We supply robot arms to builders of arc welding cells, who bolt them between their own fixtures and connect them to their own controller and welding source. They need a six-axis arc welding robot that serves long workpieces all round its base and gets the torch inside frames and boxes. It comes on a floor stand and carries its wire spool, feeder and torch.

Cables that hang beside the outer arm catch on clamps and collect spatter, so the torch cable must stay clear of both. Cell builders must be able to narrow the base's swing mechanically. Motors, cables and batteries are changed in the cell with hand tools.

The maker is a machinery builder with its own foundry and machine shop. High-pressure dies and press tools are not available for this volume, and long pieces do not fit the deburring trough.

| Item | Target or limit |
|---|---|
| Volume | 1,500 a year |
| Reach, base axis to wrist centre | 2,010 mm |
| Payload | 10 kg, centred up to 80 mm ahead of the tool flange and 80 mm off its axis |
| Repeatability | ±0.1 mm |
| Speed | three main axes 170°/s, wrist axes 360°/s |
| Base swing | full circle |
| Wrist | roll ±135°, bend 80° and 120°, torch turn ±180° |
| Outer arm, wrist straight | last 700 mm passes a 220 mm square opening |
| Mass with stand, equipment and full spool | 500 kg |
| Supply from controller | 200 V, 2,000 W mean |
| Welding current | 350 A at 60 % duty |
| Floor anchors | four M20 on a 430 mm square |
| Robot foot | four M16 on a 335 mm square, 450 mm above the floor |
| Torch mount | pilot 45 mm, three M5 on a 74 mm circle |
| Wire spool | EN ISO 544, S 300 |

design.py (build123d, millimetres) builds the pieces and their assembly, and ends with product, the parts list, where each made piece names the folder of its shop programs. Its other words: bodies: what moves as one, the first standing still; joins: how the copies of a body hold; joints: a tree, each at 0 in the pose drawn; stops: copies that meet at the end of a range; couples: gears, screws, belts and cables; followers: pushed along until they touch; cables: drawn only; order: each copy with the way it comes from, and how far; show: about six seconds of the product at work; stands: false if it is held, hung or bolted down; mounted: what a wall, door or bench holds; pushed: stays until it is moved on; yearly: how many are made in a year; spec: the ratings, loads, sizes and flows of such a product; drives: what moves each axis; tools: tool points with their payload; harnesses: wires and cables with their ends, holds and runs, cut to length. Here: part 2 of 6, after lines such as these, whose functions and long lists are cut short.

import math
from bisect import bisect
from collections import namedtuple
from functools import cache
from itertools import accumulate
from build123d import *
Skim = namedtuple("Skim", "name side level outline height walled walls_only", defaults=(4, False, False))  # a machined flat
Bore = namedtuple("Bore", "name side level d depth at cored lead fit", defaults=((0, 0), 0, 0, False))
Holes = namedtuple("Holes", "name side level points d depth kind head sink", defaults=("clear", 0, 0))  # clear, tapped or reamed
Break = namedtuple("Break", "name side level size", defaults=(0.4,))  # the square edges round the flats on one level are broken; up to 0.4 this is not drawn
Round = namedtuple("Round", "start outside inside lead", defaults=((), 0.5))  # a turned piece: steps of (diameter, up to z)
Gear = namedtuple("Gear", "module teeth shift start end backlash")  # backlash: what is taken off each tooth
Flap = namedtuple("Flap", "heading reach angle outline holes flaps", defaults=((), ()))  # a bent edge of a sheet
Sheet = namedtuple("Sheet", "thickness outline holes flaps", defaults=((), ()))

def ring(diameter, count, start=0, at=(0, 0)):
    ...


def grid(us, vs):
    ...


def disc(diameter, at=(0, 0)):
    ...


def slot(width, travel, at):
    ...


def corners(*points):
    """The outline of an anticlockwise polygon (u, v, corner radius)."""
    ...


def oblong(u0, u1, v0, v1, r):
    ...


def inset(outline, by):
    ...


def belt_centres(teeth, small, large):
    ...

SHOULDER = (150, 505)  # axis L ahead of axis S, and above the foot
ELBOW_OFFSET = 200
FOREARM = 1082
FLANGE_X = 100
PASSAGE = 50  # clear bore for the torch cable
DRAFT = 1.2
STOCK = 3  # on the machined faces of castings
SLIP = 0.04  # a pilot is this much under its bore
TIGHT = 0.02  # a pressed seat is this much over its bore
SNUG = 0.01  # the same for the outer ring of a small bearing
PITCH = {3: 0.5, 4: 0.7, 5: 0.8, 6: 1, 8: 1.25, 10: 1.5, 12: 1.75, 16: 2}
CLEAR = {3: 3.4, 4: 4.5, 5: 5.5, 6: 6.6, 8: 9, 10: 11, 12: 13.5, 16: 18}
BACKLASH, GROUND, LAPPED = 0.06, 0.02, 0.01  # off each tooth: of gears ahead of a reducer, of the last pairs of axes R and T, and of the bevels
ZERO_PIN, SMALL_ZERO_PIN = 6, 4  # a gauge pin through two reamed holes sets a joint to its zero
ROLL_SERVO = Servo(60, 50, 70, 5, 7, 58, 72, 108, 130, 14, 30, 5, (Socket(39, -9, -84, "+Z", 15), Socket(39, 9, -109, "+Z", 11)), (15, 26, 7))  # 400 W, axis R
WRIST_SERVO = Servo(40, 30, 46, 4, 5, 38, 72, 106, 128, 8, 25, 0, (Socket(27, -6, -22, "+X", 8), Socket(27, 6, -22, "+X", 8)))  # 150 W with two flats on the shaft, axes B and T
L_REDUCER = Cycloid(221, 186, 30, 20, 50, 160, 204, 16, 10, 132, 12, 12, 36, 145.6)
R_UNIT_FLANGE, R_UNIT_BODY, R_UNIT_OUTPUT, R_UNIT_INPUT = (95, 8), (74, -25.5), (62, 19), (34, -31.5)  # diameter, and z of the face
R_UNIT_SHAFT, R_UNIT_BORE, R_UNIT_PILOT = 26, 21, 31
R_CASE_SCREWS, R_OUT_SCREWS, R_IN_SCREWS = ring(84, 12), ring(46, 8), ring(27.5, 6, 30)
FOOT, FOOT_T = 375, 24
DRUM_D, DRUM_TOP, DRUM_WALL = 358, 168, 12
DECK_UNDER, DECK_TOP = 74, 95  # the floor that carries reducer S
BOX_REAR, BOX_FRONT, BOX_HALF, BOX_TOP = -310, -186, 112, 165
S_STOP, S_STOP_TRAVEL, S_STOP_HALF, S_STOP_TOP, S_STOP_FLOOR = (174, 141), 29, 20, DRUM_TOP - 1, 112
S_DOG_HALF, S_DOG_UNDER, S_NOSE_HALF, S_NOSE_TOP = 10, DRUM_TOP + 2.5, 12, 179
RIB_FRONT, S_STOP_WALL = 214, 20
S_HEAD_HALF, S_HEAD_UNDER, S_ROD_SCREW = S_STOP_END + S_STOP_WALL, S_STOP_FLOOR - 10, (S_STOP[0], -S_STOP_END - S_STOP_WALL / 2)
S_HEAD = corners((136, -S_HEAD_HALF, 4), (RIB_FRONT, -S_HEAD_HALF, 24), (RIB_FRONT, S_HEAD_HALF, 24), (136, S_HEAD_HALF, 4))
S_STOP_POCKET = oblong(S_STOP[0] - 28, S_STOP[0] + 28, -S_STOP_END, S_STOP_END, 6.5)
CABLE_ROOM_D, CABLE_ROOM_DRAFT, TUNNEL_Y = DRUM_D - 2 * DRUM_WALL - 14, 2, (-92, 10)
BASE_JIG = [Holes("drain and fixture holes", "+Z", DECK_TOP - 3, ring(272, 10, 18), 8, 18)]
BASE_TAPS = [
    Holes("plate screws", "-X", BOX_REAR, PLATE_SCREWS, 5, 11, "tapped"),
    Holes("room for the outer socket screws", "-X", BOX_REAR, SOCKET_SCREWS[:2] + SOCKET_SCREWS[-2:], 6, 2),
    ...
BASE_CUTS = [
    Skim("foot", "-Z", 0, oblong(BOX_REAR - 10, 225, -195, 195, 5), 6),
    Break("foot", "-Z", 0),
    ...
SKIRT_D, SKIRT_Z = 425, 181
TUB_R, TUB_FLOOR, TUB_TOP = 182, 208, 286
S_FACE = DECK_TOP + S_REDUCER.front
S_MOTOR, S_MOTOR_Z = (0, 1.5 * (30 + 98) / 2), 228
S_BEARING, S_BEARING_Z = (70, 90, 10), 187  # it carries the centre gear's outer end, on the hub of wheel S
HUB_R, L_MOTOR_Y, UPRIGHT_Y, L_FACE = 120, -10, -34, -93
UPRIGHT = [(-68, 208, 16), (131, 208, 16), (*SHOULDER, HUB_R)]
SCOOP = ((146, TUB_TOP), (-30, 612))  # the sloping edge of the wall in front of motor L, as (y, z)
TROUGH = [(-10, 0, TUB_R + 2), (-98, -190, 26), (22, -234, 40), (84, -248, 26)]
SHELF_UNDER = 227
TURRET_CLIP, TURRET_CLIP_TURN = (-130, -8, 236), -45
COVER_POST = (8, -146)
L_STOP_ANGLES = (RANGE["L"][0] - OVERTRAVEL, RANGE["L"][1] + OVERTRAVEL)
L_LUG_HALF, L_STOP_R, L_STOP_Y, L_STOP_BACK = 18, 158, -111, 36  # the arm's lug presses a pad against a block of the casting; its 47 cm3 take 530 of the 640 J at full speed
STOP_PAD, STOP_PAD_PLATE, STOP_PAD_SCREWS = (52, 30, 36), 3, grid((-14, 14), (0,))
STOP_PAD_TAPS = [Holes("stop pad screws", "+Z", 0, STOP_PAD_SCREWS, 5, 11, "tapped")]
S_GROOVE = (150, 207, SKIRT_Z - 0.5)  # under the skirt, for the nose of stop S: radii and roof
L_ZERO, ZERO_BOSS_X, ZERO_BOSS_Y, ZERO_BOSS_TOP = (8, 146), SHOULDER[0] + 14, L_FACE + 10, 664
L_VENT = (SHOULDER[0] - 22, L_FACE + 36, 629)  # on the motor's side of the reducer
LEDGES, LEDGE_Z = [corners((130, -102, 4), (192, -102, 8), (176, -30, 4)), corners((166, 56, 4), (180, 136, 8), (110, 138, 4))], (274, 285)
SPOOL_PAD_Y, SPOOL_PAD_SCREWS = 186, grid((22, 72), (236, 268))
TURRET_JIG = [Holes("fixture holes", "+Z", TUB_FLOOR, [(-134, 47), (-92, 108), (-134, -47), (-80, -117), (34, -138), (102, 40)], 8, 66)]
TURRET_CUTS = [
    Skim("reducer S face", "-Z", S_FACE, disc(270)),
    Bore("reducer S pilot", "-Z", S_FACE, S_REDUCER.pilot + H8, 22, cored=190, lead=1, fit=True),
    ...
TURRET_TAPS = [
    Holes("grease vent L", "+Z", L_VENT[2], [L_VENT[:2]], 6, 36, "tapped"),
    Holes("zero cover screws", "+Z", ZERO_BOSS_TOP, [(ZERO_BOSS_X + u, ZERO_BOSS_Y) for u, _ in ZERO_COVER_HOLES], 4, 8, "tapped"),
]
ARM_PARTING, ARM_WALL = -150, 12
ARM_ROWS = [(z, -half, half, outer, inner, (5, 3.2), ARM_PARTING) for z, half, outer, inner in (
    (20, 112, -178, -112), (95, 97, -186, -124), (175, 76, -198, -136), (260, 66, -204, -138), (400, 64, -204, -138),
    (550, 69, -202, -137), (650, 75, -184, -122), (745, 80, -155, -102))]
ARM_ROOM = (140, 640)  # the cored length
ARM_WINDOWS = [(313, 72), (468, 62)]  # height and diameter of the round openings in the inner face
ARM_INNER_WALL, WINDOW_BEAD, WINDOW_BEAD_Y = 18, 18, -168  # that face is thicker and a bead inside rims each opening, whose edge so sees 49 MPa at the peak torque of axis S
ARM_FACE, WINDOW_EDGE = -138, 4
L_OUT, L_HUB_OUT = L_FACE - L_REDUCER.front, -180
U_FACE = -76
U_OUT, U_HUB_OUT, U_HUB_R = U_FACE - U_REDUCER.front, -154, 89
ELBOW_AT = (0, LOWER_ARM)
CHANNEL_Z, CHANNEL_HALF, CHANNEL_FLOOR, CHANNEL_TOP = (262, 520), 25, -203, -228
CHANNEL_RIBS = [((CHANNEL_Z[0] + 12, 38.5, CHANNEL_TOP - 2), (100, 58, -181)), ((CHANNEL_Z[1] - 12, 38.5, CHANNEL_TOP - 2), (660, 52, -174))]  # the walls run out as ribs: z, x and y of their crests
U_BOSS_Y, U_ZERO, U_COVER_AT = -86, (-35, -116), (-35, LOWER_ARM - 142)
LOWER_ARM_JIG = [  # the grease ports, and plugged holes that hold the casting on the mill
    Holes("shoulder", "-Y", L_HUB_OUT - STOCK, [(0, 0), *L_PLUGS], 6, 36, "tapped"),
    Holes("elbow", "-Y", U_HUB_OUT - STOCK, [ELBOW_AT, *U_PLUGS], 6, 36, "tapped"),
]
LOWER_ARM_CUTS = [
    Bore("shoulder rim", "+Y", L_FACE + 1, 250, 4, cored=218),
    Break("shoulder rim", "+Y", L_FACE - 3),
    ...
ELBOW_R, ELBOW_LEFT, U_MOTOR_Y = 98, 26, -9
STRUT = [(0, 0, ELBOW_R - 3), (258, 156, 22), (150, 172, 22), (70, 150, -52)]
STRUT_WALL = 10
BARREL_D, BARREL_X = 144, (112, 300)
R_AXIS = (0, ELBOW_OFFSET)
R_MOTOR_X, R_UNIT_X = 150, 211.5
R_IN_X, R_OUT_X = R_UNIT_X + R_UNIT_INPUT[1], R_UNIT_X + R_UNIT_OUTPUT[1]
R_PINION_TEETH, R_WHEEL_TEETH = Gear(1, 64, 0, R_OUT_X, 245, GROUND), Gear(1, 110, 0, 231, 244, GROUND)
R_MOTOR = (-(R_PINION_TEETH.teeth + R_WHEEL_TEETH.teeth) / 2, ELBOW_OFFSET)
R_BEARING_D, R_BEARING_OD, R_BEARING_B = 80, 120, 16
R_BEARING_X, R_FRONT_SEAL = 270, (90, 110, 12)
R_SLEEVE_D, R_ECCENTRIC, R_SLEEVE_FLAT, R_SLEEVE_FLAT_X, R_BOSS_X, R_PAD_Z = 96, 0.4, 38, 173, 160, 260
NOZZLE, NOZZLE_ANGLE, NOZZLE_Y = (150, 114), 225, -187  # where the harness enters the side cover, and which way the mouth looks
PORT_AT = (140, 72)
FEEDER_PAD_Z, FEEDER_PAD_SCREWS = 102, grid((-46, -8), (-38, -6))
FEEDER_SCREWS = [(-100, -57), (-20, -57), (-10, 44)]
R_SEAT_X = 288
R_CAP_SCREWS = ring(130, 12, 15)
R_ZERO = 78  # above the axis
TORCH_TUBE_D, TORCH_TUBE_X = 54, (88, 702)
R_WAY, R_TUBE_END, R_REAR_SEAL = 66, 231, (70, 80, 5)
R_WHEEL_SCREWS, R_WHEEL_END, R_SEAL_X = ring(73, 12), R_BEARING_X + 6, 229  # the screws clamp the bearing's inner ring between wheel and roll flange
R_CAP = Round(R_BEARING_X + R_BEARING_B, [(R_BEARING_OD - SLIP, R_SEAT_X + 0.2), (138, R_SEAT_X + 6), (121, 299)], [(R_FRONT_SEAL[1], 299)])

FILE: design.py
R_CAP_CUTS = [Holes("screws", "+Z", R_SEAT_X + 6, R_CAP_SCREWS, CLEAR[4], 7)]
R_PINION = Round(R_OUT_X - 0.9, [(R_UNIT_PILOT - SNUG, R_OUT_X), (66, R_PINION_TEETH.end)], (), 0.3)
R_PINION_CUTS = [Bore("room for the reducer's shaft", "-Z", R_PINION.start, R_UNIT_SHAFT + 1, 2.5), Holes("screws", "-Z", R_OUT_X, R_OUT_SCREWS, CLEAR[4], 15)]
R_SLEEVE, R_SLEEVE_RAW = Round(R_MOTOR_X, [(R_SLEEVE_D - SLIP, R_UNIT_X)], (), 0.8), 45
R_KEY_SCREW_X = R_IN_X - 12
R_MOTOR_SCREWS, R_SLEEVE_STEP = ring(ROLL_SERVO.circle, 4, 45), R_UNIT_X + R_UNIT_BODY[1] - 0.5
R_SLEEVE_CUTS = [
    Bore("reducer pilot", "+Z", R_UNIT_X, R_UNIT_BODY[0], R_UNIT_X - R_SLEEVE_STEP, cored=R_SLEEVE_RAW - 1, lead=0.8, fit=True),
    Bore("room for the coupling", "+Z", R_SLEEVE_STEP, 56, R_SLEEVE_STEP - R_MOTOR_X - 6, cored=R_SLEEVE_RAW - 1),
    Holes("reducer screws", "+Z", R_UNIT_X, R_CASE_SCREWS, 3, 9, "tapped"),
    Bore("motor pilot", "-Z", R_MOTOR_X, ROLL_SERVO.pilot, 7, cored=R_SLEEVE_RAW - 1, lead=0.8, fit=True),
    Holes("motor screws", "-Z", R_MOTOR_X, R_MOTOR_SCREWS, 5, 11, "tapped"),
    Skim("flat", "+Y", R_SLEEVE_FLAT, oblong(-36, 36, R_SLEEVE_FLAT_X - 4.5, R_SLEEVE_FLAT_X + 4.5, 4.4), 11, True),
]
R_SLEEVE_TAPS = [Holes("way to the coupling's screw", "+X", R_SLEEVE_D / 2, [(0, R_KEY_SCREW_X)], 6, 22)]
R_COUPLING = Round(R_IN_X - 18, [(40, R_IN_X + 2)], [(ROLL_SERVO.shaft, R_IN_X), (R_UNIT_INPUT[0], R_IN_X + 2)])
R_COUPLING_CUTS = [Holes("screws", "-Z", R_IN_X - 6, R_IN_SCREWS, CLEAR[3], 7, head=6, sink=12)]
R_COUPLING_TAPS = [Holes("set screw", "+X", 20, [(0, R_KEY_SCREW_X)], 4, 12.5, "tapped")]

# The feeder slides 20 each way on its bracket
FEEDER_X = (-150, 66)
FEEDER_MIDDLE, FEEDER_SOCKET_AT = -36, (-30, -36, 132)
CURRENT_SCREW, GAS_INLET = (26, -24, ELBOW_OFFSET), (55, -26, 250)
TORCH_CABLE_D, POWER_PIN, PIN_SCREW_X, TORCH_PLUG_X = 20, (16, 30), 56, (110, 170)  # the torch cable's plug: its pin, and the length that grips the jacket
FEEDER_ROLLS = grid((FEEDER_MIDDLE - 24, FEEDER_MIDDLE + 24), (ELBOW_OFFSET - 15.3, ELBOW_OFFSET + 15.3))
GAS_VALVE, VALVE_SCREWS, FEED_MOTOR_SCREWS = (28, 250), [(20, 240)], grid((FEEDER_MIDDLE,), (172, 224))
FEEDER_BRACKET = Sheet(6, corners((-150, -67, 8), (26, -67, 8), (26, 58, 0), (-150, 58, 0)), [disc(CLEAR[8], p) for p in FEEDER_PAD_SCREWS],
                       [Flap(90, 58, -90, corners((0, -26, 0), (26, -26, 6), (26, 150, 6), (0, 150, 0)))])
FEEDER_BRACKET_CUTS = [Holes("feeder screws", "+Z", FEEDER_BRACKET.thickness, FEEDER_SCREWS, 6, 9, "tapped")]

# ---------------------------------------------------------------- forearm
TUBE_X, TUBE_WALL, TUBE_FLANGE, TUBE_FLAT = (322, 690), 7, 13, 44.5
TUBE_HALF, TUBE_TOP, SPINE_HALF, SPINE_TOP = 49, 63, 24, 67.5
TUBE_ROWS = [(x, -TUBE_HALF, TUBE_HALF, low, TUBE_TOP, (2.5, 4), 0) for x, low in ((326, -67), (400, -58), (490, -46), (610, -45), (650, -53), (686, -71))]
LEAD_SEAL_Z, LEAD_SEAL_T = -42, 12  # the wrist's leads enter the fork through a rubber insert
LEAD_WINDOW, LEAD_GROOVE = oblong(-26, 26, LEAD_SEAL_Z - 7, LEAD_SEAL_Z + 7, 5.5), oblong(-27, 27, LEAD_SEAL_Z - 6, -10, 7)
LEAD_SEAL_HOLES = grid((-18, -9, 0, 9, 18), (LEAD_SEAL_Z,))
BUSH_COLLAR, BUSH_END = (72, 3), TUBE_X[1] + 13.5  # the collar is caught between forearm tube and fork
TUBE_BUSH = Round(TUBE_X[1] - BUSH_COLLAR[1], [(BUSH_COLLAR[0], TUBE_X[1]), (60 + 4 * TIGHT, BUSH_END)], [(TORCH_TUBE_D + 0.4, BUSH_END)], 0.8)  # the fork turns on the torch tube's end
TUBE_SCREWS, FORK_SCREWS = grid((-59, 59), (-25, 25)), grid((-55, 55), (-52, 50))  # on lines of their own, along which a driver of 20 clears the tube
TUBE_DOWEL, FORK_DOWELS = [(0, -56)], [(0, -56), (0, 56)]
JOINT_FLANGE = corners((-66, -60, 12), (-40, -77, 20), (40, -77, 20), (66, -60, 12), (66, 58, 12), (44, 68, 20), (-44, 68, 20), (-66, 58, 12))
ROLL_FLANGE = Round(R_WHEEL_END + 0.3, [(R_BEARING_D - SNUG, R_CAP.start), (R_FRONT_SEAL[0], 302), (BARREL_D, TUBE_X[0]), (85 - SLIP, TUBE_X[0] + 3)], [(R_WAY, 316), (81, TUBE_X[0] + 3)])
ROLL_FLANGE_CUTS = [
    Holes("wheel screws", "+Z", ROLL_FLANGE.inside[0][1], R_WHEEL_SCREWS, CLEAR[4], 41),
    Holes("forearm screws", "+Z", TUBE_X[0], TUBE_SCREWS, 8, 23, "tapped"),
    Holes("dowel", "+Z", TUBE_X[0], TUBE_DOWEL, 6, 8, "reamed"),
]
TUBE_CUTS = [
    *(Skim("screw seat", side, way * TUBE_FLAT, oblong(x0, x0 + 44, -68, 68, 7), 32, True) for side, way in (("+Y", 1), ("-Y", -1)) for x0 in (TUBE_X[0] + TUBE_FLANGE, TUBE_X[1] - TUBE_FLANGE - 44)),
    Skim("rear face", "-X", TUBE_X[0], disc(176)),
    Break("rear face", "-X", TUBE_X[0]),
    Bore("rear pilot", "-X", TUBE_X[0], 85, 4, cored=66, lead=0.5, fit=True),
    Holes("rear screws", "-X", TUBE_X[0], TUBE_SCREWS, CLEAR[8], TUBE_FLANGE + 1),
    Holes("rear dowel", "-X", TUBE_X[0], TUBE_DOWEL, 6, 9, "reamed"),
    Holes("zero pin R", "-X", TUBE_X[0], [(0, R_ZERO)], SMALL_ZERO_PIN, TUBE_FLANGE + 1, "reamed"),
    Skim("front face", "+X", TUBE_X[1], oblong(-70, 70, -90, 75, 3)),
    Break("front face", "+X", TUBE_X[1]),
    Bore("room for the bush's collar", "+X", TUBE_X[1], BUSH_COLLAR[0] + 1, BUSH_COLLAR[1] + 0.2, cored=66),
    Holes("front screws", "+X", TUBE_X[1], FORK_SCREWS, CLEAR[8], TUBE_FLANGE + 1),
    Holes("front dowels", "+X", TUBE_X[1], FORK_DOWELS, 6, 9, "reamed"),
]

WRIST_AT = (FOREARM, 0)
FORK_SIDE = [(742, -16, 18), (905, -834, -800), (*WRIST_AT, 52), (868, -318, 400), (742, 64, 18)]
FORK_LEFT, FORK_RIGHT, COVER_DEPTH = 77, -88, 15
FORK_INNER = (37, -72)  # the faces that the wrist lies between
BELT_PITCH, BELT_WIDTH = 3, 6  # HTD 3M
B_BELT, T_BELT = (200, 20, 20), (251, 16, 60)  # teeth of belt, motor pulley and driven pulley
WRIST_MOTOR_Z = 50
B_MOTOR, T_MOTOR = ((FOREARM - math.sqrt(belt_centres(*belt) ** 2 - WRIST_MOTOR_Z**2), WRIST_MOTOR_Z) for belt in (B_BELT, T_BELT))
B_FLOOR, T_FLOOR = 61, -72  # seats of the motor plates
PULLEY_LIFT, PULLEY_HUB, PULLEY_FACE = 10, 6, 7.3  # a pulley begins so far above that seat; its hub stands out beyond the fork's rim
PULLEY_SCREW_Z, PULLEY_RECESS = PULLEY_FACE + 2 + PULLEY_HUB / 2, 7.5
SHAFT_FLAT = 3.6  # from the axis
SHAFT_FLATS = [Skim("flat for a set screw", side, SHAFT_FLAT, oblong(-3, 3, PULLEY_LIFT + PULLEY_FACE + 1.5, 27, 0), 1) for side in ("+X", "+Y")]
FORK_EARTH = (765, -12)
MOTOR_ROOM = oblong(738, 846, 10, 72, 6)
MOTOR_PLATE_SLOTS = grid((-11, 11), (-47,))
B_PLATE_SCREWS, T_PLATE_SCREWS = ([(x + u, z + v) for u, v in MOTOR_PLATE_SLOTS] for x, z in (B_MOTOR, T_MOTOR))
MOTOR_PLATE = Sheet(4, oblong(-21, 21, -55, 20.5, 3), [disc(WRIST_SERVO.pilot + 0.2), *(slot(CLEAR[6], 3, p) for p in MOTOR_PLATE_SLOTS)])
MOTOR_PLATE_CUTS = [Holes("motor screws", "+Z", MOTOR_PLATE.thickness, ring(WRIST_SERVO.circle, 4, 45), 4, 6, "tapped")]
FORK_COVER_SCREWS = [(730, 56), (730, -8), (800, -28), (900, -28), (1000, -33.5), (800, 76), (900, 74.5), (1000, 59.5), *ring(92, 1, 55, WRIST_AT), *ring(92, 1, -55, WRIST_AT)]
B_HOUSING_SCREWS = ring(74, 8, 22.5)
B_ZERO = -37  # the pin goes in from the torch cable's slot
B_BOSS_D, B_GREASE, B_VENT_Y = 98, ring(40, 1, 15)[0], 50  # grease goes in beside the wave generator, through the teeth, and out at the top of the boss
CHEEK_BEARING, CHEEK_BEARING_Y, CHEEK_FLOAT = (50, 65, 7), 73.5, 0.3  # along -y; it floats between the fork's shoulder and the trunnion's collar
FORK_CUTS = [
    Skim("left face", "+Y", FORK_LEFT, oblong(715, 1140, -60, 90, 3)),
    Break("left face", "+Y", FORK_LEFT),
    Skim("motor B seat", "+Y", B_FLOOR, oblong(B_MOTOR[0] - 26, B_MOTOR[0] + 26, -10, 71, 5), walled=True),
    Skim("housing B seat", "+Y", B_FLOOR, disc(83, WRIST_AT), walled=True),
    Bore("bearing B seat", "+Y", B_FLOOR, 66, 22, WRIST_AT, 54, 0.5, True),
    Bore("bearing B shoulder", "+Y", 39, 61, 6, WRIST_AT, 54),
    Holes("housing B screws", "+Y", B_FLOOR, [(FOREARM + u, v) for u, v in B_HOUSING_SCREWS], 3, 8, "tapped"),
    Holes("plate B screws", "+Y", B_FLOOR, B_PLATE_SCREWS, 6, 10, "tapped"),
    Holes("zero pin B", "+Y", B_FLOOR, [(FOREARM + B_ZERO, 0)], SMALL_ZERO_PIN, 25, "reamed"),
    Holes("earth screw", "+Y", B_FLOOR + 1, [FORK_EARTH], 5, 9, "tapped", 14, 2),
    Holes("left cover screws", "+Y", FORK_LEFT, FORK_COVER_SCREWS, 4, 9, "tapped"),
    Skim("right face", "-Y", FORK_RIGHT, oblong(715, 1140, -60, 90, 3)),
    Break("right face", "-Y", FORK_RIGHT),
    Skim("motor T seat", "-Y", T_FLOOR, oblong(T_MOTOR[0] - 26, T_MOTOR[0] + 26, -10, 71, 5), 11, True),
    Bore("bearing T seat", "-Y", -82, CHEEK_BEARING[1] - TIGHT, 82 - CHEEK_BEARING_Y + CHEEK_FLOAT, WRIST_AT, 54, fit=True),
    Bore("bearing T shoulder", "-Y", CHEEK_FLOAT - CHEEK_BEARING_Y, 61, 6, WRIST_AT, 54),
    Holes("plate T screws", "-Y", T_FLOOR, T_PLATE_SCREWS, 6, 10, "tapped"),
    Holes("right cover screws", "-Y", FORK_RIGHT, FORK_COVER_SCREWS, 4, 9, "tapped"),
    Skim("joint face", "-X", TUBE_X[1], oblong(-70, 70, -90, 75, 3)),
    Break("joint face", "-X", TUBE_X[1]),
    Bore("tube bush seat", "-X", TUBE_X[1], 60, 14, cored=PASSAGE, lead=0.5, fit=True),
    Skim("lead window", "-X", TUBE_X[1] + 18, LEAD_WINDOW, 19, True),
    Holes("joint screws", "-X", TUBE_X[1], FORK_SCREWS, 8, 19, "tapped"),
    Holes("joint dowels", "-X", TUBE_X[1], FORK_DOWELS, 6, 8, "reamed"),
    Skim("inner faces", "+X", FOREARM - B_BOSS_D / 2 - 1, oblong(*FORK_INNER[::-1], -61, 61, 11), B_BOSS_D + 2, True, True),
]
FORK_TAPS = [Holes("grease vent B", "+Z", B_BOSS_D / 2, [(FOREARM, B_VENT_Y)], 5, 8, "tapped"), Holes("its way", "+Z", B_BOSS_D / 2, [(FOREARM, B_VENT_Y)], 3, 17)]
FORK_COVER_SEAT = 8.5
FORK_COVER_GATE, FORK_COVER_RISERS = (905, -27), [(734, -23), (731, 24), (734, 71), (905, 72), (1015, -34), (1015, 56), (FOREARM + 45, 0)]  # on the joint face of the cover's heavy rim

# Axis B, along y
FLEXSPLINE_SCREWS, SPLINE_SCREWS = ring(19, 6), ring(54, 12)
B_HUB = Round(34, [(50 - SLIP, 39), (50 + SNUG, 47), (55, 49)], [(10 - SNUG, 38), (46.5, 49)], 0.3)  # a sleeve in its bore centres the flexspline
B_NIP = 0.03  # spacer and shim are chosen so much too thick, and clamp both rings of the crossed roller bearing
B_HUB_CUTS = [Holes("flexspline screws", "-Z", B_HUB.start, FLEXSPLINE_SCREWS, CLEAR[5], 5)]
B_BEARING_Y, B_RETAINERS, PILOT_BEARING_Y = 67.5, ring(30, 3, 60), 30
B_HOUSING = Round(47.5, [(66 - SLIP, B_FLOOR), (82, 66), (48, B_BEARING_Y)], [(60, 58), (47, 59.5), (22 - SNUG, 66), (25.2, B_BEARING_Y)], 0.3)
B_HOUSING_CUTS = [Holes("flange screws", "+Z", 66, B_HOUSING_SCREWS, CLEAR[3], 5.5), Holes("spline screws", "+Z", 66, SPLINE_SCREWS, CLEAR[3], 8.5),
                  Holes("bearing screws", "+Z", B_BEARING_Y, B_RETAINERS, 3, 9, "tapped"), Holes("grease port B", "+Z", B_BEARING_Y, [B_GREASE], 6, 10.5, "tapped"),
                  Holes("grease vent B", "-Y", -33, [(0, B_VENT_Y)], 2.5, 4)]
B_SHAFT = Round(PILOT_BEARING_Y - B_FLOOR, [(5 - SNUG, -19), (6 + TIGHT, -3), (10.4, -0.5), (8, 25.5)], (), 0.3)  # z from the motor plate's seat; it has a bearing on each side of the wave generator
INPUT_BEARING, PILOT_BEARING, GENERATOR_SCREW_Y = (8, 22, 7), (5, 10, 4), 49.2

# ---------------------------------------------------------------- wrist
CHEEK_R, SLOT_HALF, CHEEK_LEFT, CHEEK_RIGHT = 47, 26, 36, -71
BLOCK_X, CAP_X = (53, 66), 89
T_PINION_TEETH, T_WHEEL_TEETH = Gear(1, 14, 0.3, 57, 65.5, GROUND), Gear(1, 84, -0.3, 58, 65, GROUND)
JACK = (-(14 + 84) / 2, 0)  # the pinion shaft in the thick cheek
BEVEL_TEETH = (15, 30)
BEVEL_PINS = ((2, 18), (3, 16))  # cross pins of pinion and wheel: diameter, and distance from the apex
WRIST_BLOCK = [(0, 0, 52), (-55, 28, 16), (-55, -28, 16), (-4, -50, 18)]
CAP_SCREWS = [(-60, 31), (-60, -31), (-4, -58), *ring(95, 1, -25), *ring(95, 1, 35), *ring(95, 1, 95)]
T_VENT = (-60, 0)
CAP_DOWELS = [(-44, 36), (-28, -48)]
TRUNNION_SCREWS = grid((-9, 9), (-16.5, 16.5))
# The spur pair has 0.04 of play at its nominal centres, and each gear's teeth are ground to run within 0.01 of its seats. The pinion's cartridge is eccentric:
# two screws on its flat rock it until the play is 0.01 at the tightest place of a turn, and so 0.025 at the widest, and lock it. The bevels are then shimmed to 0.02.
# That leaves at most 2.8 arcmin at the flange, or 0.06 each way at the wire's tip
ECCENTRIC, CARTRIDGE_FLAT, CARTRIDGE_FLAT_X = 0.2, 14, 38
CARTRIDGE_SEAT, CARTRIDGE_SCREWS = (JACK[0], ECCENTRIC), grid((CARTRIDGE_FLAT_X,), (JACK[0] - 7, JACK[0] + 7))
WRIST_CUTS = [
    Skim("cap face", "+X", BLOCK_X[1], oblong(-80, 58, -74, 58, 3)),
    Bore("ring gear room", "+X", BLOCK_X[1], 87, 9, cored=44, lead=0.5),
    Bore("shaft seal seat", "+X", 57, 60, 3, cored=44, fit=True),
    Bore("cable passage", "+X", 54, PASSAGE, 22, cored=44),
    Bore("cartridge seat", "+X", BLOCK_X[1], 35, 44.5, CARTRIDGE_SEAT, fit=True),
    Bore("bevel room", "+X", 21.5, 32, 32, JACK),
    Holes("cap screws", "+X", BLOCK_X[1], CAP_SCREWS, 4, 8.5, "tapped"),
    Holes("cap dowels", "+X", BLOCK_X[1], CAP_DOWELS, 4, 6, "reamed"),
    Skim("left cheek", "+Y", CHEEK_LEFT, oblong(-62, BLOCK_X[0], -64, 64, 11), 18, True),
    Bore("hub pilot", "+Y", CHEEK_LEFT, 50, 2, lead=0.3, fit=True),
    Bore("pilot bearing seat", "+Y", B_HUB.start, PILOT_BEARING[1], PILOT_BEARING[2], fit=True),
    Bore("room for its inner ring", "+Y", PILOT_BEARING_Y, 8.4, 0.8),
    Holes("zero pin B", "+Y", CHEEK_LEFT, [(B_ZERO, 0)], SMALL_ZERO_PIN, 10, "reamed"),
    Holes("flexspline screws", "+Y", B_HUB.start, FLEXSPLINE_SCREWS, 5, 10, "tapped"),
    Skim("right cheek", "-Y", CHEEK_RIGHT, oblong(-55, 75, -55, 55, 3)),
    Bore("trunnion pilot", "-Y", CHEEK_RIGHT, 50, 2, lead=0.3, fit=True),
    Bore("bevel pinion way", "-Y", CHEEK_RIGHT + 2, 19, 12),
    Holes("trunnion screws", "-Y", CHEEK_RIGHT + 2, TRUNNION_SCREWS, 4, 9, "tapped"),
    Holes("cartridge screws", "+Z", 39, CARTRIDGE_SCREWS, 5, 25, "tapped", 9, 9),
    Holes("grease port T", "+Z", CHEEK_R - 12, [(6, JACK[0] + 4)], 6, 23, "tapped", 14, 13),
]
T_BEARING = (63.5, 76.2, 6.35)
T_BEARING_X = (66, 74.35)
WRIST_CAP_CUTS = [
    Skim("joint face", "-X", BLOCK_X[1], oblong(-80, 58, -74, 58, 3)),
    Bore("rear bearing seat", "-X", BLOCK_X[1], T_BEARING[1] - 2 * TIGHT, T_BEARING[2], cored=66, lead=0.3, fit=True),
    Bore("shoulder", "-X", BLOCK_X[1] + T_BEARING[2], 73, 4, cored=66),
    Holes("dowels", "-X", BLOCK_X[1], CAP_DOWELS, 4, 7, "reamed"),
    Skim("front face", "+X", CAP_X, disc(104)),
    Bore("seal seat", "+X", CAP_X, 80, 6, cored=66, lead=0.5, fit=True),
    Bore("front bearing seat", "+X", CAP_X - 6, T_BEARING[1] - 2 * TIGHT, CAP_X - 6 - T_BEARING_X[1], cored=66, lead=0.3, fit=True),
    Holes("screws", "+X", 79, CAP_SCREWS, CLEAR[4], 14, head=8, sink=11),
    Holes("zero pin T, for a gauge that sits on the tool flange", "+X", 83, [(-54, 16)], SMALL_ZERO_PIN, 6, "reamed"),
    Holes("grease vent T", "+X", 81, [T_VENT], 6, 18, "tapped", 12, 3),
]
T_INPUT_Y = (70.5, 88)  # the outer faces of the two input bearings
TRUNNION = Round(69, [(50 - SLIP, 72), (CHEEK_BEARING[0] + SNUG / 2, CHEEK_BEARING_Y + CHEEK_BEARING[2]), (53, 81.5), (28, 86.5)], [(26, 72), (22 - SNUG, 86.5)], 0.3)  # along -y; its seat and the fork's take 0.016 of the cheek bearing's clearance of 0.018 to 0.036
TRUNNION_CUTS = [Holes("screws", "+Z", 77.3, TRUNNION_SCREWS, CLEAR[4], 9, head=7.5, sink=4.2)]
T_SHAFT, T_SHAFT_LIFT = Round(-12, [(6 + TIGHT, -3), (10.4, -1.5), (8, 25.5)], (), 0.3), JACK[0] - T_FLOOR
T_SHAFT_CUTS = [Holes("cross pin", "+X", 3, [(0, BEVEL_PINS[0][1] - T_SHAFT_LIFT)], BEVEL_PINS[0][0], 7, "reamed")]
CARTRIDGE = Round(22, [(35 - SLIP, 55)], [(26 - SNUG, 30), (22, 47), (26 - SNUG, 55)])
CARTRIDGE_CUTS = [Skim("flat", "+Y", CARTRIDGE_FLAT, oblong(-18, 18, CARTRIDGE_FLAT_X - 5, CARTRIDGE_FLAT_X + 5, 4.5), walled=True)]
JACK_SHAFT = Round(6, [(8 + TIGHT, 22), (10 + SNUG / 2, 55), (12, 57), (16.6, 65.5)], (), 0.3)
JACK_SHAFT_CUTS = [Holes("cross pin", "+X", 4.1, [(0, BEVEL_PINS[1][1])], BEVEL_PINS[1][0], 9, "reamed")]
# Tool flange: bore 50, pilot 62, eight M4 and a dowel hole 4 H7 on a circle of 56
TOOL_SCREWS, TOOL_DOWEL = ring(56, 8, 22.5), ring(56, 1, 90)
RING_THREAD = (63, 0.75, 82, 92)  # diameter, pitch, from, to
FLANGE_SHAFT = Round(54.5, [(54, 58), (85.4, 65), (67, 66), (T_BEARING[0] + TIGHT, 80), (RING_THREAD[0], RING_THREAD[3]), (62 - SLIP, FLANGE_X)], [(PASSAGE, FLANGE_X)], 0.3)
FLANGE_SHAFT_CUTS = [Holes("tool screws", "+Z", FLANGE_X, TOOL_SCREWS, 4, 7.5, "tapped"), Holes("tool dowel", "+Z", FLANGE_X, TOOL_DOWEL, 4, 6, "reamed")]
FLANGE_RING = Round(T_BEARING_X[1] + T_BEARING[2], [(67, 82), (70, 90), (84, 94)], [(64, 84), (RING_THREAD[0], 94)], 0.3)
FLANGE_RING_CUTS = [Holes("spanner holes", "+Z", 94, ring(77, 4), 3, 4.5)]
MOUNT_X, MOUNT_PILOT, MOUNT_SCREWS, MOUNT_DOWEL = 111, 45, ring(74, 3, 90), ring(74, 1, 270)
SWIVEL_X = (98, 104, 140)  # the rotary union at the torch cable's end
TORCH_ADAPTER = Round(96, [(86, MOUNT_X)], [(62, FLANGE_X), (MOUNT_PILOT, MOUNT_X)])
TORCH_ADAPTER_CUTS = [Holes("flange screws", "+Z", 106, TOOL_SCREWS, CLEAR[4], 7, head=8, sink=5), Holes("mount screws", "+Z", MOUNT_X, MOUNT_SCREWS, 5, 9, "tapped"),
                      Holes("tool dowel", "+Z", MOUNT_X, TOOL_DOWEL, 4, 12, "reamed"), Holes("mount dowel", "+Z", MOUNT_X, MOUNT_DOWEL, 4, 6, "reamed")]
NECK_X, NECK_BEND_X, NECK_R, NECK_ANGLE, NECK_D = 228, 240, 70, 58, 24
NECK_RUN, NOZZLE_LENGTH, STICK_OUT = 45, 75, 15


# ================================================================ ways of building
def point(side, level, u=0, v=0):
    return Vector({"X": (level, u, v), "Y": (u, level, v), "Z": (u, v, level)}[side[-1]])


def outward(side):
    return -1 if side[0] == "-" else 1


def spot(side, level, u=0, v=0):
    """A place on a face, with z out of it and x along u."""
    return Plane(point(side, level, u, v), x_dir=point(side, 0, 1), z_dir=point(side, outward(side))).location


def spots(side, level, points):
    return [spot(side, level, *p) for p in points]


def arcs(outline):
    """Start, middle and end of the arc that each circle gives to an outline."""
    normals = [math.atan2(b[1] - a[1], b[0] - a[0]) - math.acos((a[2] - b[2]) / math.dist(a[:2], b[:2])) for a, b in zip(outline, outline[1:] + outline[:1])]
    out = []
    for (u, v, r), first, last in zip(outline, normals[-1:] + normals[:-1], normals):
        turn = (last - first) % math.tau if r > 0 else -((first - last) % math.tau)
        out.append([(u + r * math.cos(first + f * turn), v + r * math.sin(first + f * turn)) for f in (0, 0.5, 1)])
    return out


def rim(outline, side="Z", level=0):
    if len(outline) == 1:
        return Wire.make_circle(outline[0][2], Plane(spot(side[-1], level, *outline[0][:2])))
    bends = [[point(side, level, *p) for p in arc] for arc in arcs(outline)]
    edges = []
    for bend, following in zip(bends, bends[1:] + bends[:1]):
        if (bend[0] - bend[2]).length > 1e-5:
            edges.append(Edge.make_three_point_arc(*bend))
        edges.append(Edge.make_line(bend[2], following[0]))
    return Wire(edges)


def prism(outline, side, start, end, holes=()):
    return Solid.extrude(Face(rim(outline, side, start), [rim(h, side, start) for h in holes]), point(side, end - start))


def rod(d, side, start, end, at=(0, 0)):
    return prism(disc(d, at), side, start, end)


def mound(outline, side, start, end, edge=0, draft=DRAFT):
    """A drafted body: full size at start, smaller at end, where its edge is rounded."""
    lean = abs(end - start) * math.tan(math.radians(draft))
    solid = Solid.make_loft([rim(outline, side, start), rim(inset(outline, lean), side, end)], ruled=True)
    top = [e for e in solid.edges() if abs((e @ 0.5).dot(point(side, 1)) - end) < 1e-4]
    return solid.fillet(edge, top) if edge else solid


def blended(first, second, radius):
    """Two bodies as one, with a fillet where they meet."""
    both = first.fuse(second).solid()
    return both.fillet(radius, new_edges(first, second, combined=both))


def spun(points):
    """A body of revolution about z through (radius, z)."""
    return Solid.revolve(Face(Wire.make_polygon([(r, 0, z) for r, z in points])), 360, Axis.Z)


def drilled_depth(holes):
    return holes.depth + {"clear": 0, "reamed": 1, "tapped": 2 * PITCH.get(holes.d, 0)}[holes.kind]


def cutters(cuts):
    """What the flats, bores and holes of a list take away."""
    solids = []
    for cut in (c for c in cuts if not isinstance(c, Break)):
        if isinstance(cut, Skim):
            solids.append(prism(cut.outline, cut.side, cut.level, cut.level + outward(cut.side) * cut.height))
            continue
        r = cut.d / 2
        if isinstance(cut, Bore):
            mouth = [(r, -cut.lead), (r + cut.lead + 0.2, 0.2)] if cut.lead else [(r, 0.2)]
            solids.append(spot(cut.side, cut.level, *cut.at) * spun([(0, -cut.depth), (r, -cut.depth), *mouth, (0, 0.2)]))
            continue
        core = r - {"clear": 0, "reamed": 0.1, "tapped": PITCH.get(cut.d, 0) / 2}[cut.kind]
        floor = [(0, -drilled_depth(cut) - core * math.tan(math.radians(20))), (core, -drilled_depth(cut))]
        wall = [(core, -cut.depth), (r, -cut.depth)] if core < r else []
        mouth = [(r, 0), (cut.head / 2, 0), (cut.head / 2, cut.sink + 0.2), (0, cut.sink + 0.2)] if cut.head else [(r, 0.2), (0, 0.2)]
        hole = spun(floor + wall + mouth)
        solids += [place * hole for place in spots(cut.side, cut.level, cut.points)]
    return solids


def contour(piece, inside=False):
    """The outside or the bore of a turned piece as (radius, z), with a lead-in on each standing edge."""
    steps, way = (piece.inside, -1) if inside else (piece.outside, 1)
    points = []
    for k, (d, end) in enumerate(steps):
        start = steps[k - 1][1] if k else piece.start
        rises = [way * (d - steps[j][0]) / 2 if 0 <= j < len(steps) else math.inf for j in (k - 1, k + 1)]
        first, last = (piece.lead if rise > 1.5 * piece.lead else 0 for rise in rises)
        first, run = (rises[0], 1) if 0 < rises[0] < SLIP else (first, first)  # a pilot tapers into a pressed seat
        points += [(round(d / 2 - way * first, 6), start), (round(d / 2, 6), start + run), (round(d / 2, 6), end - last), (round(d / 2 - way * last, 6), end)]
    return list(dict.fromkeys(points))


def half_section(piece):
    bore = contour(piece, True) if piece.inside else [(0, piece.start), (0, piece.outside[-1][1])]
    return Face(Wire.make_polygon([(r, 0, z) for r, z in contour(piece) + bore[::-1]]))


def flank(module, teeth, shift, backlash):
    """One side of an involute tooth of 20 degrees, from root to past the tip, as (radius, half angle)."""
    pitch_r, pressure = module * teeth / 2, math.radians(20)
    base, root, tip = pitch_r * math.cos(pressure), pitch_r + module * (shift - 1.25), pitch_r + module * (shift + 1.05)
    middle = (math.pi / 2 + 2 * shift * math.tan(pressure) - backlash / module) / teeth + math.tan(pressure) - pressure
    low = max(base, root + 0.35 * module)
    radii = [low + (tip - low) * k / 4 for k in range(5)]
    side = [(r, middle - math.tan(math.acos(base / r)) + math.acos(base / r)) for r in radii]
    return [(root, side[0][1] + 0.3 * module / root), *side]


def tooth_gaps(gear):
    """The gaps of a spur gear about z, with a tooth on +x."""
    side = flank(*gear[:3], gear.backlash)
    a, b = ([Vector(r * math.cos(t), r * math.sin(t), gear.start - 0.01) for r, t in half] for half in (side, [(r, math.tau / gear.teeth - t) for r, t in side]))
    beyond = Vector(0.55 * (a[-1].X + b[-1].X), 0.55 * (a[-1].Y + b[-1].Y), a[-1].Z)
    edges = [Edge.make_spline(a[1:]), Edge.make_spline(b[1:]), *(Edge.make_line(p, q) for p, q in ((a[0], a[1]), (a[-1], beyond), (beyond, b[-1]), (b[1], b[0]), (b[0], a[0])))]
    gap = Solid.extrude(Face(Wire(edges)), (0, 0, gear.end - gear.start + 0.02))
    return [Rot(0, 0, 360 * k / gear.teeth) * gap for k in range(gear.teeth)]


def bend_radius(thickness):
    return thickness * (1 if thickness < 4 else 1.5)


def flap_frame(flap, thickness):
    """Where a flap lies on its parent once bent, and the line that it is bent about."""
    edge = Rot(0, 0, flap.heading) * Pos(flap.reach, 0, 0)
    centre = thickness + bend_radius(thickness) if flap.angle > 0 else -bend_radius(thickness)
    return edge * Pos(0, 0, centre) * Rot(0, -flap.angle, 0) * Pos(0, 0, -centre), edge, centre


def folded(panel, thickness):
    """A sheet on z = 0 with its flaps and the bends between."""
    solids = [prism(panel.outline, "Z", 0, thickness, panel.holes)]
    for flap in panel.flaps:
        frame, edge, centre = flap_frame(flap, thickness)
        v0, v1 = flap.outline[0][1], flap.outline[-1][1]
        root = Face(Wire.make_polygon([(0, v0, 0), (0, v1, 0), (0, v1, thickness), (0, v0, thickness)]))
        solids.append(edge * Solid.revolve(root, abs(flap.angle), Axis((0, 0, centre), (0, -flap.angle, 0))))
        solids += [frame * s for s in folded(flap, thickness)]
    return solids


def hat(thickness, length, half, height, foot, holes, hole, extra=()):
    """A hat-section cover, its top on z = 0: half its inner width, its inner height, how far out its feet end, and holes (along, across) in them."""
    r = bend_radius(thickness)
    strip = lambda reach, corner: corners((0, -length / 2, 0), (reach, -length / 2, corner), (reach, length / 2, corner), (0, length / 2, 0))
    begin = half + thickness + r
    leg = height - 2 * r - thickness
    feet = [Flap(0, leg, 90, strip(foot - begin, 4), [disc(hole, (across - begin, along)) for along, across in holes])]
    return Sheet(thickness, oblong(-length / 2, length / 2, r - half, half - r, 0), [], [*(Flap(heading, half - r, -90, strip(leg, 0), [], feet) for heading in (90, -90)), *extra])


def section(x, y0, y1, z0, z1, n, mid, slope):
    """The outline across X at x: y0 to y1 wide at height mid, z0 to z1 high; n is how full it is above and below."""
    y, half, edges = (y0 + y1) / 2, (y1 - y0) / 2, []
    for high, power in zip((z1 - mid, z0 - mid), n):
        lean = min(slope * abs(high), 0.6 * half)
        turns = [k * math.pi / 400 for k in range(401)]
        rise = [abs(math.sin(t)) ** (2 / power) if 0 < k < 400 else 0 for k, t in enumerate(turns)]
        fine = [Vector(x, y + (half - lean * r) * math.copysign(abs(math.cos(t)) ** (2 / power), math.cos(t)), mid + high * r) for t, r in zip(turns, rise)]
        run = [0, *accumulate((b - a).length for a, b in zip(fine, fine[1:]))]
        marks = [(bisect(run, s := run[-1] * k / 12) - 1, s) for k in range(1, 12)]
        points = [fine[0], *(fine[i] + (fine[i + 1] - fine[i]) * ((s - run[i]) / (run[i + 1] - run[i])) for i, s in marks), fine[-1]]
        ways = [Vector(0, -lean, way * high).normalized() * min(run[-1] / 12, 1.5 * abs(high)) for way in (1, -1)]
        edges.append(Edge.make_spline(points, ways, parameters=list(range(13)), scale=False))
    return Wire(edges)

def even(rows, count=20):
    """Rows at even steps, on curves that pass through the given ones and never overshoot them."""
    flat = [(*r[:5], *r[5], r[6]) for r in rows]
    steps = [math.hypot(b[0] - a[0], max(abs(v - u) for u, v in zip(a[1:5], b[1:5]))) for a, b in zip(flat, flat[1:])]
    rates = [[(v - u) / h for u, v in zip(a, b)] for a, b, h in zip(flat, flat[1:], steps)]
    slopes = [rates[0], *([2 * p * q / (p + q) if p * q > 0 else 0 for p, q in zip(a, b)] for a, b in zip(rates, rates[1:])), rates[-1]]
    out = []
    for i in range(count):
        s, k = i * sum(steps) / (count - 1), 0
        while k < len(steps) - 1 and s > steps[k]:
            s, k = s - steps[k], k + 1
        t, h = s / steps[k], steps[k]
        r = [(1 + 2 * t) * (1 - t) ** 2 * a + t * (1 - t) ** 2 * h * p + t * t * (3 - 2 * t) * b + t * t * (t - 1) * h * q for a, b, p, q in zip(flat[k], flat[k + 1], slopes[k], slopes[k + 1])]
        out.append((*r[:5], (r[5], r[6]), r[7]))
    return out


def body(rows, wall=0, span=(-math.inf, math.inf), at=Plane.XY):
    """A smooth solid along X through rows (x, y0, y1, z0, z1, n, mid); with wall, the room inside it over a span."""
    rows = [(x, y0 + wall, y1 - wall, z0 + wall, z1 - wall, n, (z0 + z1) / 2 if wall else mid) for x, y0, y1, z0, z1, n, mid in even(rows) if span[0] <= x <= span[1]]
    return Solid.make_loft([at * section(*r, math.tan(math.radians(2))) for r in rows])


# ================================================================ castings
def base_room():
    """The connector box and the tunnel from it to the room under the deck."""
    return [prism(oblong(-93, 93, 12, BOX_TOP - 15, 8), "X", BOX_REAR - 10, BOX_FRONT), prism(oblong(*TUNNEL_Y, -20, DECK_UNDER - 2, 6), "X", BOX_FRONT - 6, -110)]


@cache
def base_casting():
    half = FOOT / 2
    with BuildPart() as part:
        add(blended(mound(disc(DRUM_D), "Z", -STOCK, DRUM_TOP, 3), mound(oblong(-half, half, -half, half, 20), "Z", -STOCK, FOOT_T + 1, 3), 5))  # drum on its foot
        add(mound(oblong(BOX_REAR - 4.8, -100, -BOX_HALF - 2, BOX_HALF + 2, 9), "Z", -STOCK, BOX_TOP, 3, 1.02))  # connector box
        add(mound(oblong(165, RIB_FRONT, -22, 22, 10), "Z", -STOCK, S_HEAD_UNDER + 2))  # front rib
        add(mound(disc(DRUM_D - 2 * DRUM_WALL - 7), "Z", DRUM_TOP + 1, DECK_TOP - 3, 8, 2), mode=Mode.SUBTRACT)  # room for reducer S
        add(mound(S_HEAD, "Z", S_HEAD_UNDER, S_STOP_TOP, 2))  # head of the rib, for stop S
        add(mound(inset(S_HEAD, -0.5), "Z", DECK_TOP - 6, S_HEAD_UNDER + 1) & rod(DRUM_D - 2 * DRUM_WALL, "Z", 0, DRUM_TOP))
        add(mound(inset(S_STOP_POCKET, 2), "Z", DRUM_TOP + 1, S_STOP_FLOOR + STOCK), mode=Mode.SUBTRACT)
        add(mound(disc(CABLE_ROOM_D), "Z", -STOCK - 1, DECK_UNDER + 2, 8, CABLE_ROOM_DRAFT), mode=Mode.SUBTRACT)  # cable room
        add(mound(disc(192), "Z", DECK_TOP - 5, DECK_TOP + 3 + STOCK, draft=3))
        add(mound(disc(160), "Z", DECK_UNDER + 4, DECK_UNDER - STOCK, draft=3))
        add(mound(disc(61), "Z", DECK_TOP + 8, DECK_UNDER - 5, draft=2), mode=Mode.SUBTRACT)
        add(base_room(), mode=Mode.SUBTRACT)
    return part.part


def make_base():
    with BuildPart() as part:
        add(base_casting())
        add(cutters(BASE_JIG + BASE_CUTS + BASE_TAPS), mode=Mode.SUBTRACT)
    return part.part


def turret_upright():
    """The leaning upright with the shoulder hub, and the wall that sweeps round in front of motor L."""
    sweep_wall = lambda less: Solid.make_loft([rim(disc(2 * r - 2 * less, (x, y)), "Z", z) for x, y, r, z in ((-26, 4, 172, 200), (78, -34, 270, 640))], ruled=True)
    (y0, z0), (y1, z1) = SCOOP
    with BuildPart() as part:
        add(mound(UPRIGHT, "Y", L_FACE - STOCK, y0 + 4, draft=0.6))
        add(sweep_wall(0), mode=Mode.INTERSECT)
        add(prism(corners((-120, 190, 0), (y0, 190, 0), (y0, z0, 0), (y1, z1, 60), (y1 - 28, z1 + 22, 0), (-120, z1 + 22, 0)), "X", -100, 300), mode=Mode.INTERSECT)
        pocket = [(-200, 190, 20), (106, 190, 20), (*SHOULDER, HUB_R - 18), (-200, SHOULDER[1] + 20, 20)]
        add(mound(inset(pocket, -3), "Y", y0 + 10, UPRIGHT_Y, 8, 1) & sweep_wall(13), mode=Mode.SUBTRACT)
        add(prism(oblong(0, 122, UPRIGHT_Y, 60, 12), "Z", 560, 640), mode=Mode.SUBTRACT)
    return part.part


def l_stop_faces():
    """The seats of the two pads, with z toward the arm's lug and y away from the turret."""
    return [Pos(SHOULDER[0], L_STOP_Y, SHOULDER[1]) * Rot(0, angle, 0) * Plane((way * (L_LUG_HALF + STOP_PAD[2]), 0, L_STOP_R), x_dir=(0, 0, -way), z_dir=(-way, 0, 0)).location for way, angle in zip((-1, 1), L_STOP_ANGLES)]


@cache
def turret_casting():
    edge = SKIRT_D / 2
    with BuildPart() as part:
        with BuildSketch(Plane.XZ) as skirt:  # hub and skirt
            Polygon((0, S_FACE - STOCK), (129, S_FACE - STOCK), (131, DRUM_TOP + 4), (edge - 1, DRUM_TOP + 4), (edge, SKIRT_Z), (edge - 1, SKIRT_Z + 9), (TUB_R - 8, SKIRT_Z + 16), (0, SKIRT_Z + 16), align=None)
            fillet([v for v in skirt.vertices() if v.X in (131, edge - 1)], 4)
        revolve(axis=Axis.Z)
        add(mound(disc(2 * TUB_R), "Z", SKIRT_Z, TUB_TOP - 1, 3))  # tub
        add(mound(inset(TROUGH[:1], -1.5), "Z", TUB_TOP, TUB_FLOOR - 9, 8))
        add(mound(TROUGH, "Z", TUB_TOP, SHELF_UNDER, 6))  # cable trough and shelf
        add(mound(inset(TROUGH, 14), "Z", TUB_TOP + 1, SHELF_UNDER + 8, 6, 2), mode=Mode.SUBTRACT)
        add(mound(inset(TROUGH[:1], 24), "Z", TUB_TOP + 1, TUB_FLOOR, 6, 2) & rod(330, "Z", 200, 300, (-34, 0)), mode=Mode.SUBTRACT)
        add(turret_upright())
        add(mound(oblong(-67, 67, S_MOTOR[1] - 62, S_MOTOR[1] + 67, 21), "Z", TUB_FLOOR - 2, S_MOTOR_Z + STOCK))  # pad of motor S
        add(mound(disc(172, SHOULDER), "Y", UPRIGHT_Y - 2, L_MOTOR_Y + STOCK, draft=3))  # pad of motor L
        add(mound(oblong(6, 88, 220, 284, 8), "Y", 156, SPOOL_PAD_Y + STOCK))
        add(Pos(*TURRET_CLIP[:2]) * Rot(0, 0, TURRET_CLIP_TURN) * mound(oblong(-12, 34, -11, 11, 6), "Z", TUB_FLOOR - 2, TURRET_CLIP[2], 2, 2))
        add(mound(oblong(ZERO_BOSS_X - 24, ZERO_BOSS_X + 24, ZERO_BOSS_Y - 13, ZERO_BOSS_Y + 13, 5), "Z", 610, ZERO_BOSS_TOP, 2, 0))  # zero boss
        add(mound(disc(20, L_VENT[:2]), "Z", 606, L_VENT[2], 2, 3))
        add([at * mound(oblong(-STOP_PAD[0] / 2, STOP_PAD[0] / 2, -L_STOP_BACK, STOCK, 3), "Y", L_STOP_Y - L_FACE, STOP_PAD[1] / 2, 2) for at in l_stop_faces()])  # stop blocks
        add([mound(ledge, "Z", *LEDGE_Z, 3) for ledge in LEDGES])
        inner, outer, roof = S_GROOVE
        add(spun([(inner - 0.4, DRUM_TOP + 2), (outer + 0.4, DRUM_TOP + 2), (outer, roof), (inner, roof)]), mode=Mode.SUBTRACT)
        add(mound(oblong(-outer - 2, 4 - inner, -S_DOG_HALF, S_DOG_HALF, 1), "Z", roof + 0.3, S_DOG_UNDER, draft=2))  # dog of stop S
        add(mound(disc(22, COVER_POST), "Z", TUB_FLOOR - 2, TUB_TOP, draft=2))
        add(mound(disc(192), "Z", S_FACE - 5, S_FACE + 19, draft=2), mode=Mode.SUBTRACT)
        add(mound(disc(162), "Z", S_FACE + 18, 193, 3, 2), mode=Mode.SUBTRACT)  # room for wheel S
        add(mound(disc(106), "Z", 194, S_BEARING_Z + 2, draft=10))
        add(mound(disc(74), "Z", S_BEARING_Z, TUB_FLOOR + 2, draft=2), mode=Mode.SUBTRACT)
        add(mound(disc(181, SHOULDER), "Y", L_FACE - 5, L_FACE + L_REDUCER.back + 8), mode=Mode.SUBTRACT)  # room for reducer L and its crank gears
        add(mound(disc(140, SHOULDER), "Y", L_FACE + 30, L_MOTOR_Y - 24, 6, 20), mode=Mode.SUBTRACT)
        add(rod(103, "Y", L_FACE, L_MOTOR_Y + 5, SHOULDER), mode=Mode.SUBTRACT)
        add(mound(oblong(-30, 30, 218, 254, 12), "X", 200, 120), mode=Mode.SUBTRACT)  # window in the front wall
    return part.part


def make_turret():
    with BuildPart() as part:
        add(turret_casting())
        add(cutters(TURRET_JIG + TURRET_CUTS + TURRET_TAPS), mode=Mode.SUBTRACT)
        add([at * hole for at in l_stop_faces() for hole in cutters(STOP_PAD_TAPS)], mode=Mode.SUBTRACT)
    return part.part


ALONG_ARM = Plane((0, 0, 0), x_dir=(0, 0, 1), z_dir=(0, 1, 0))


def channel_rib(stations, side):
    return Solid.make_loft([rim(corners((side * x - 11.5, y, 5), (side * x + 11.5, y, 5), (side * x + 13, ARM_PARTING - 12, 1), (side * x - 13, ARM_PARTING - 12, 1)), "Z", z) for z, x, y in stations], ruled=True)


@cache
def lower_arm_skin():
    arm = body(ARM_ROWS, at=ALONG_ARM)
    for hub, inner, outer, edge in ((disc(2 * HUB_R + 2), L_FACE, L_HUB_OUT - STOCK, 14), (disc(2 * U_HUB_R, ELBOW_AT), U_FACE, U_HUB_OUT - STOCK, 6)):
        arm = blended(arm, mound(hub, "Y", ARM_PARTING, inner).fuse(mound(hub, "Y", ARM_PARTING, outer, edge)).solid(), 8)
    arm = blended(arm, mound(oblong(-52, 52, *CHANNEL_Z, 14), "Y", ARM_PARTING - 10, CHANNEL_TOP - STOCK), 8)  # walls of the harness channel
    with BuildPart() as part:
        add(blended(arm, mound(oblong(-L_LUG_HALF - 1, L_LUG_HALF + 1, 136, L_STOP_R + STOP_PAD[0] / 2 + 2, 6), "Y", ARM_PARTING, L_FACE - 6, 3), 3))  # stop lug
        add([channel_rib(stations, side) for stations in CHANNEL_RIBS for side in (-1, 1)])
        add(mound(oblong(U_ZERO[0] - 25, U_ZERO[0] + 25, 604, 660, 8), "Y", ARM_PARTING, U_BOSS_Y, 3))  # zero boss
        add(mound(disc(221), "Y", L_FACE + 1, L_OUT + 6, 3, 2), mode=Mode.SUBTRACT)
        add(mound(disc(158, ELBOW_AT), "Y", U_FACE + 1, U_OUT + 6, 3, 2), mode=Mode.SUBTRACT)
        add([mound(disc(100), "Y", L_OUT + 7, L_OUT - 6, 3, 3), mound(disc(62, ELBOW_AT), "Y", U_OUT + 7, U_OUT - 8, 2, 3)], mode=Mode.SUBTRACT)  # grease rooms
    return part.part


def arm_window(z, d):
    """The core's print through an opening, which rounds its edge."""
    return blended(mound(disc(d, (0, z)), "Y", WINDOW_BEAD_Y - 4, ARM_FACE + 4), mound(disc(d + 3 * WINDOW_EDGE, (0, z)), "Y", ARM_FACE - 1.5, -100), WINDOW_EDGE)


def lower_arm_room():
    rows = [(*row[:4], row[4] + ARM_WALL - ARM_INNER_WALL, *row[5:]) for row in ARM_ROWS]
    beads = [mound(disc(d + 2 * WINDOW_BEAD + 30, (0, z)), "Y", ARM_PARTING, WINDOW_BEAD_Y, 6, 45) for z, d in ARM_WINDOWS]
    return [body(rows, ARM_WALL, ARM_ROOM, ALONG_ARM) - beads, *(arm_window(z, d) for z, d in ARM_WINDOWS)]


def make_lower_arm():
    with BuildPart() as part:
        add(lower_arm_skin())
        add(lower_arm_room(), mode=Mode.SUBTRACT)
        add(cutters(LOWER_ARM_JIG + LOWER_ARM_CUTS), mode=Mode.SUBTRACT)
    return part.part


def elbow_room():
    """The cored barrel, and the hollow of the strut with its port."""
    barrel = [rod(65, "X", BARREL_X[0] - 10, 130, R_AXIS), rod(88, "X", BARREL_X[0] + 14, 182, (11, ELBOW_OFFSET)), rod(118, "X", 180, R_BEARING_X - 14, R_AXIS), rod(108, "X", 250, BARREL_X[1] + 10, R_AXIS),
              spot("+X", 0, *R_MOTOR) * spun([(0, BARREL_X[0] - 10), (45, BARREL_X[0] - 10), (45, 221), (41, 229), (40, 260), (0, 260)])]
    hollow = mound(inset(STRUT, STRUT_WALL + 2), "Y", U_FACE + 6 + STRUT_WALL, ELBOW_LEFT - 12, 5) & block(40, 300, -100, 100, -100, 154)
    hollow -= [rod(2 * ELBOW_R - 22, "Y", -100, 100), rod(BARREL_D - 6, "X", 0, 320, R_AXIS)]
    return barrel, [max(hollow.solids(), key=lambda s: s.volume), mound(disc(38, PORT_AT), "Y", 0, ELBOW_LEFT + 30)]


def spout_outline(half):
    along, across = (Vector(1, 0).rotate(Axis.Z, NOZZLE_ANGLE + turn) for turn in (0, 90))
    return corners(*((*tuple(Vector(*NOZZLE) + along * a + across * b)[:2], 10) for a, b in ((-60, -half), (0, -half), (0, half), (-60, half))))
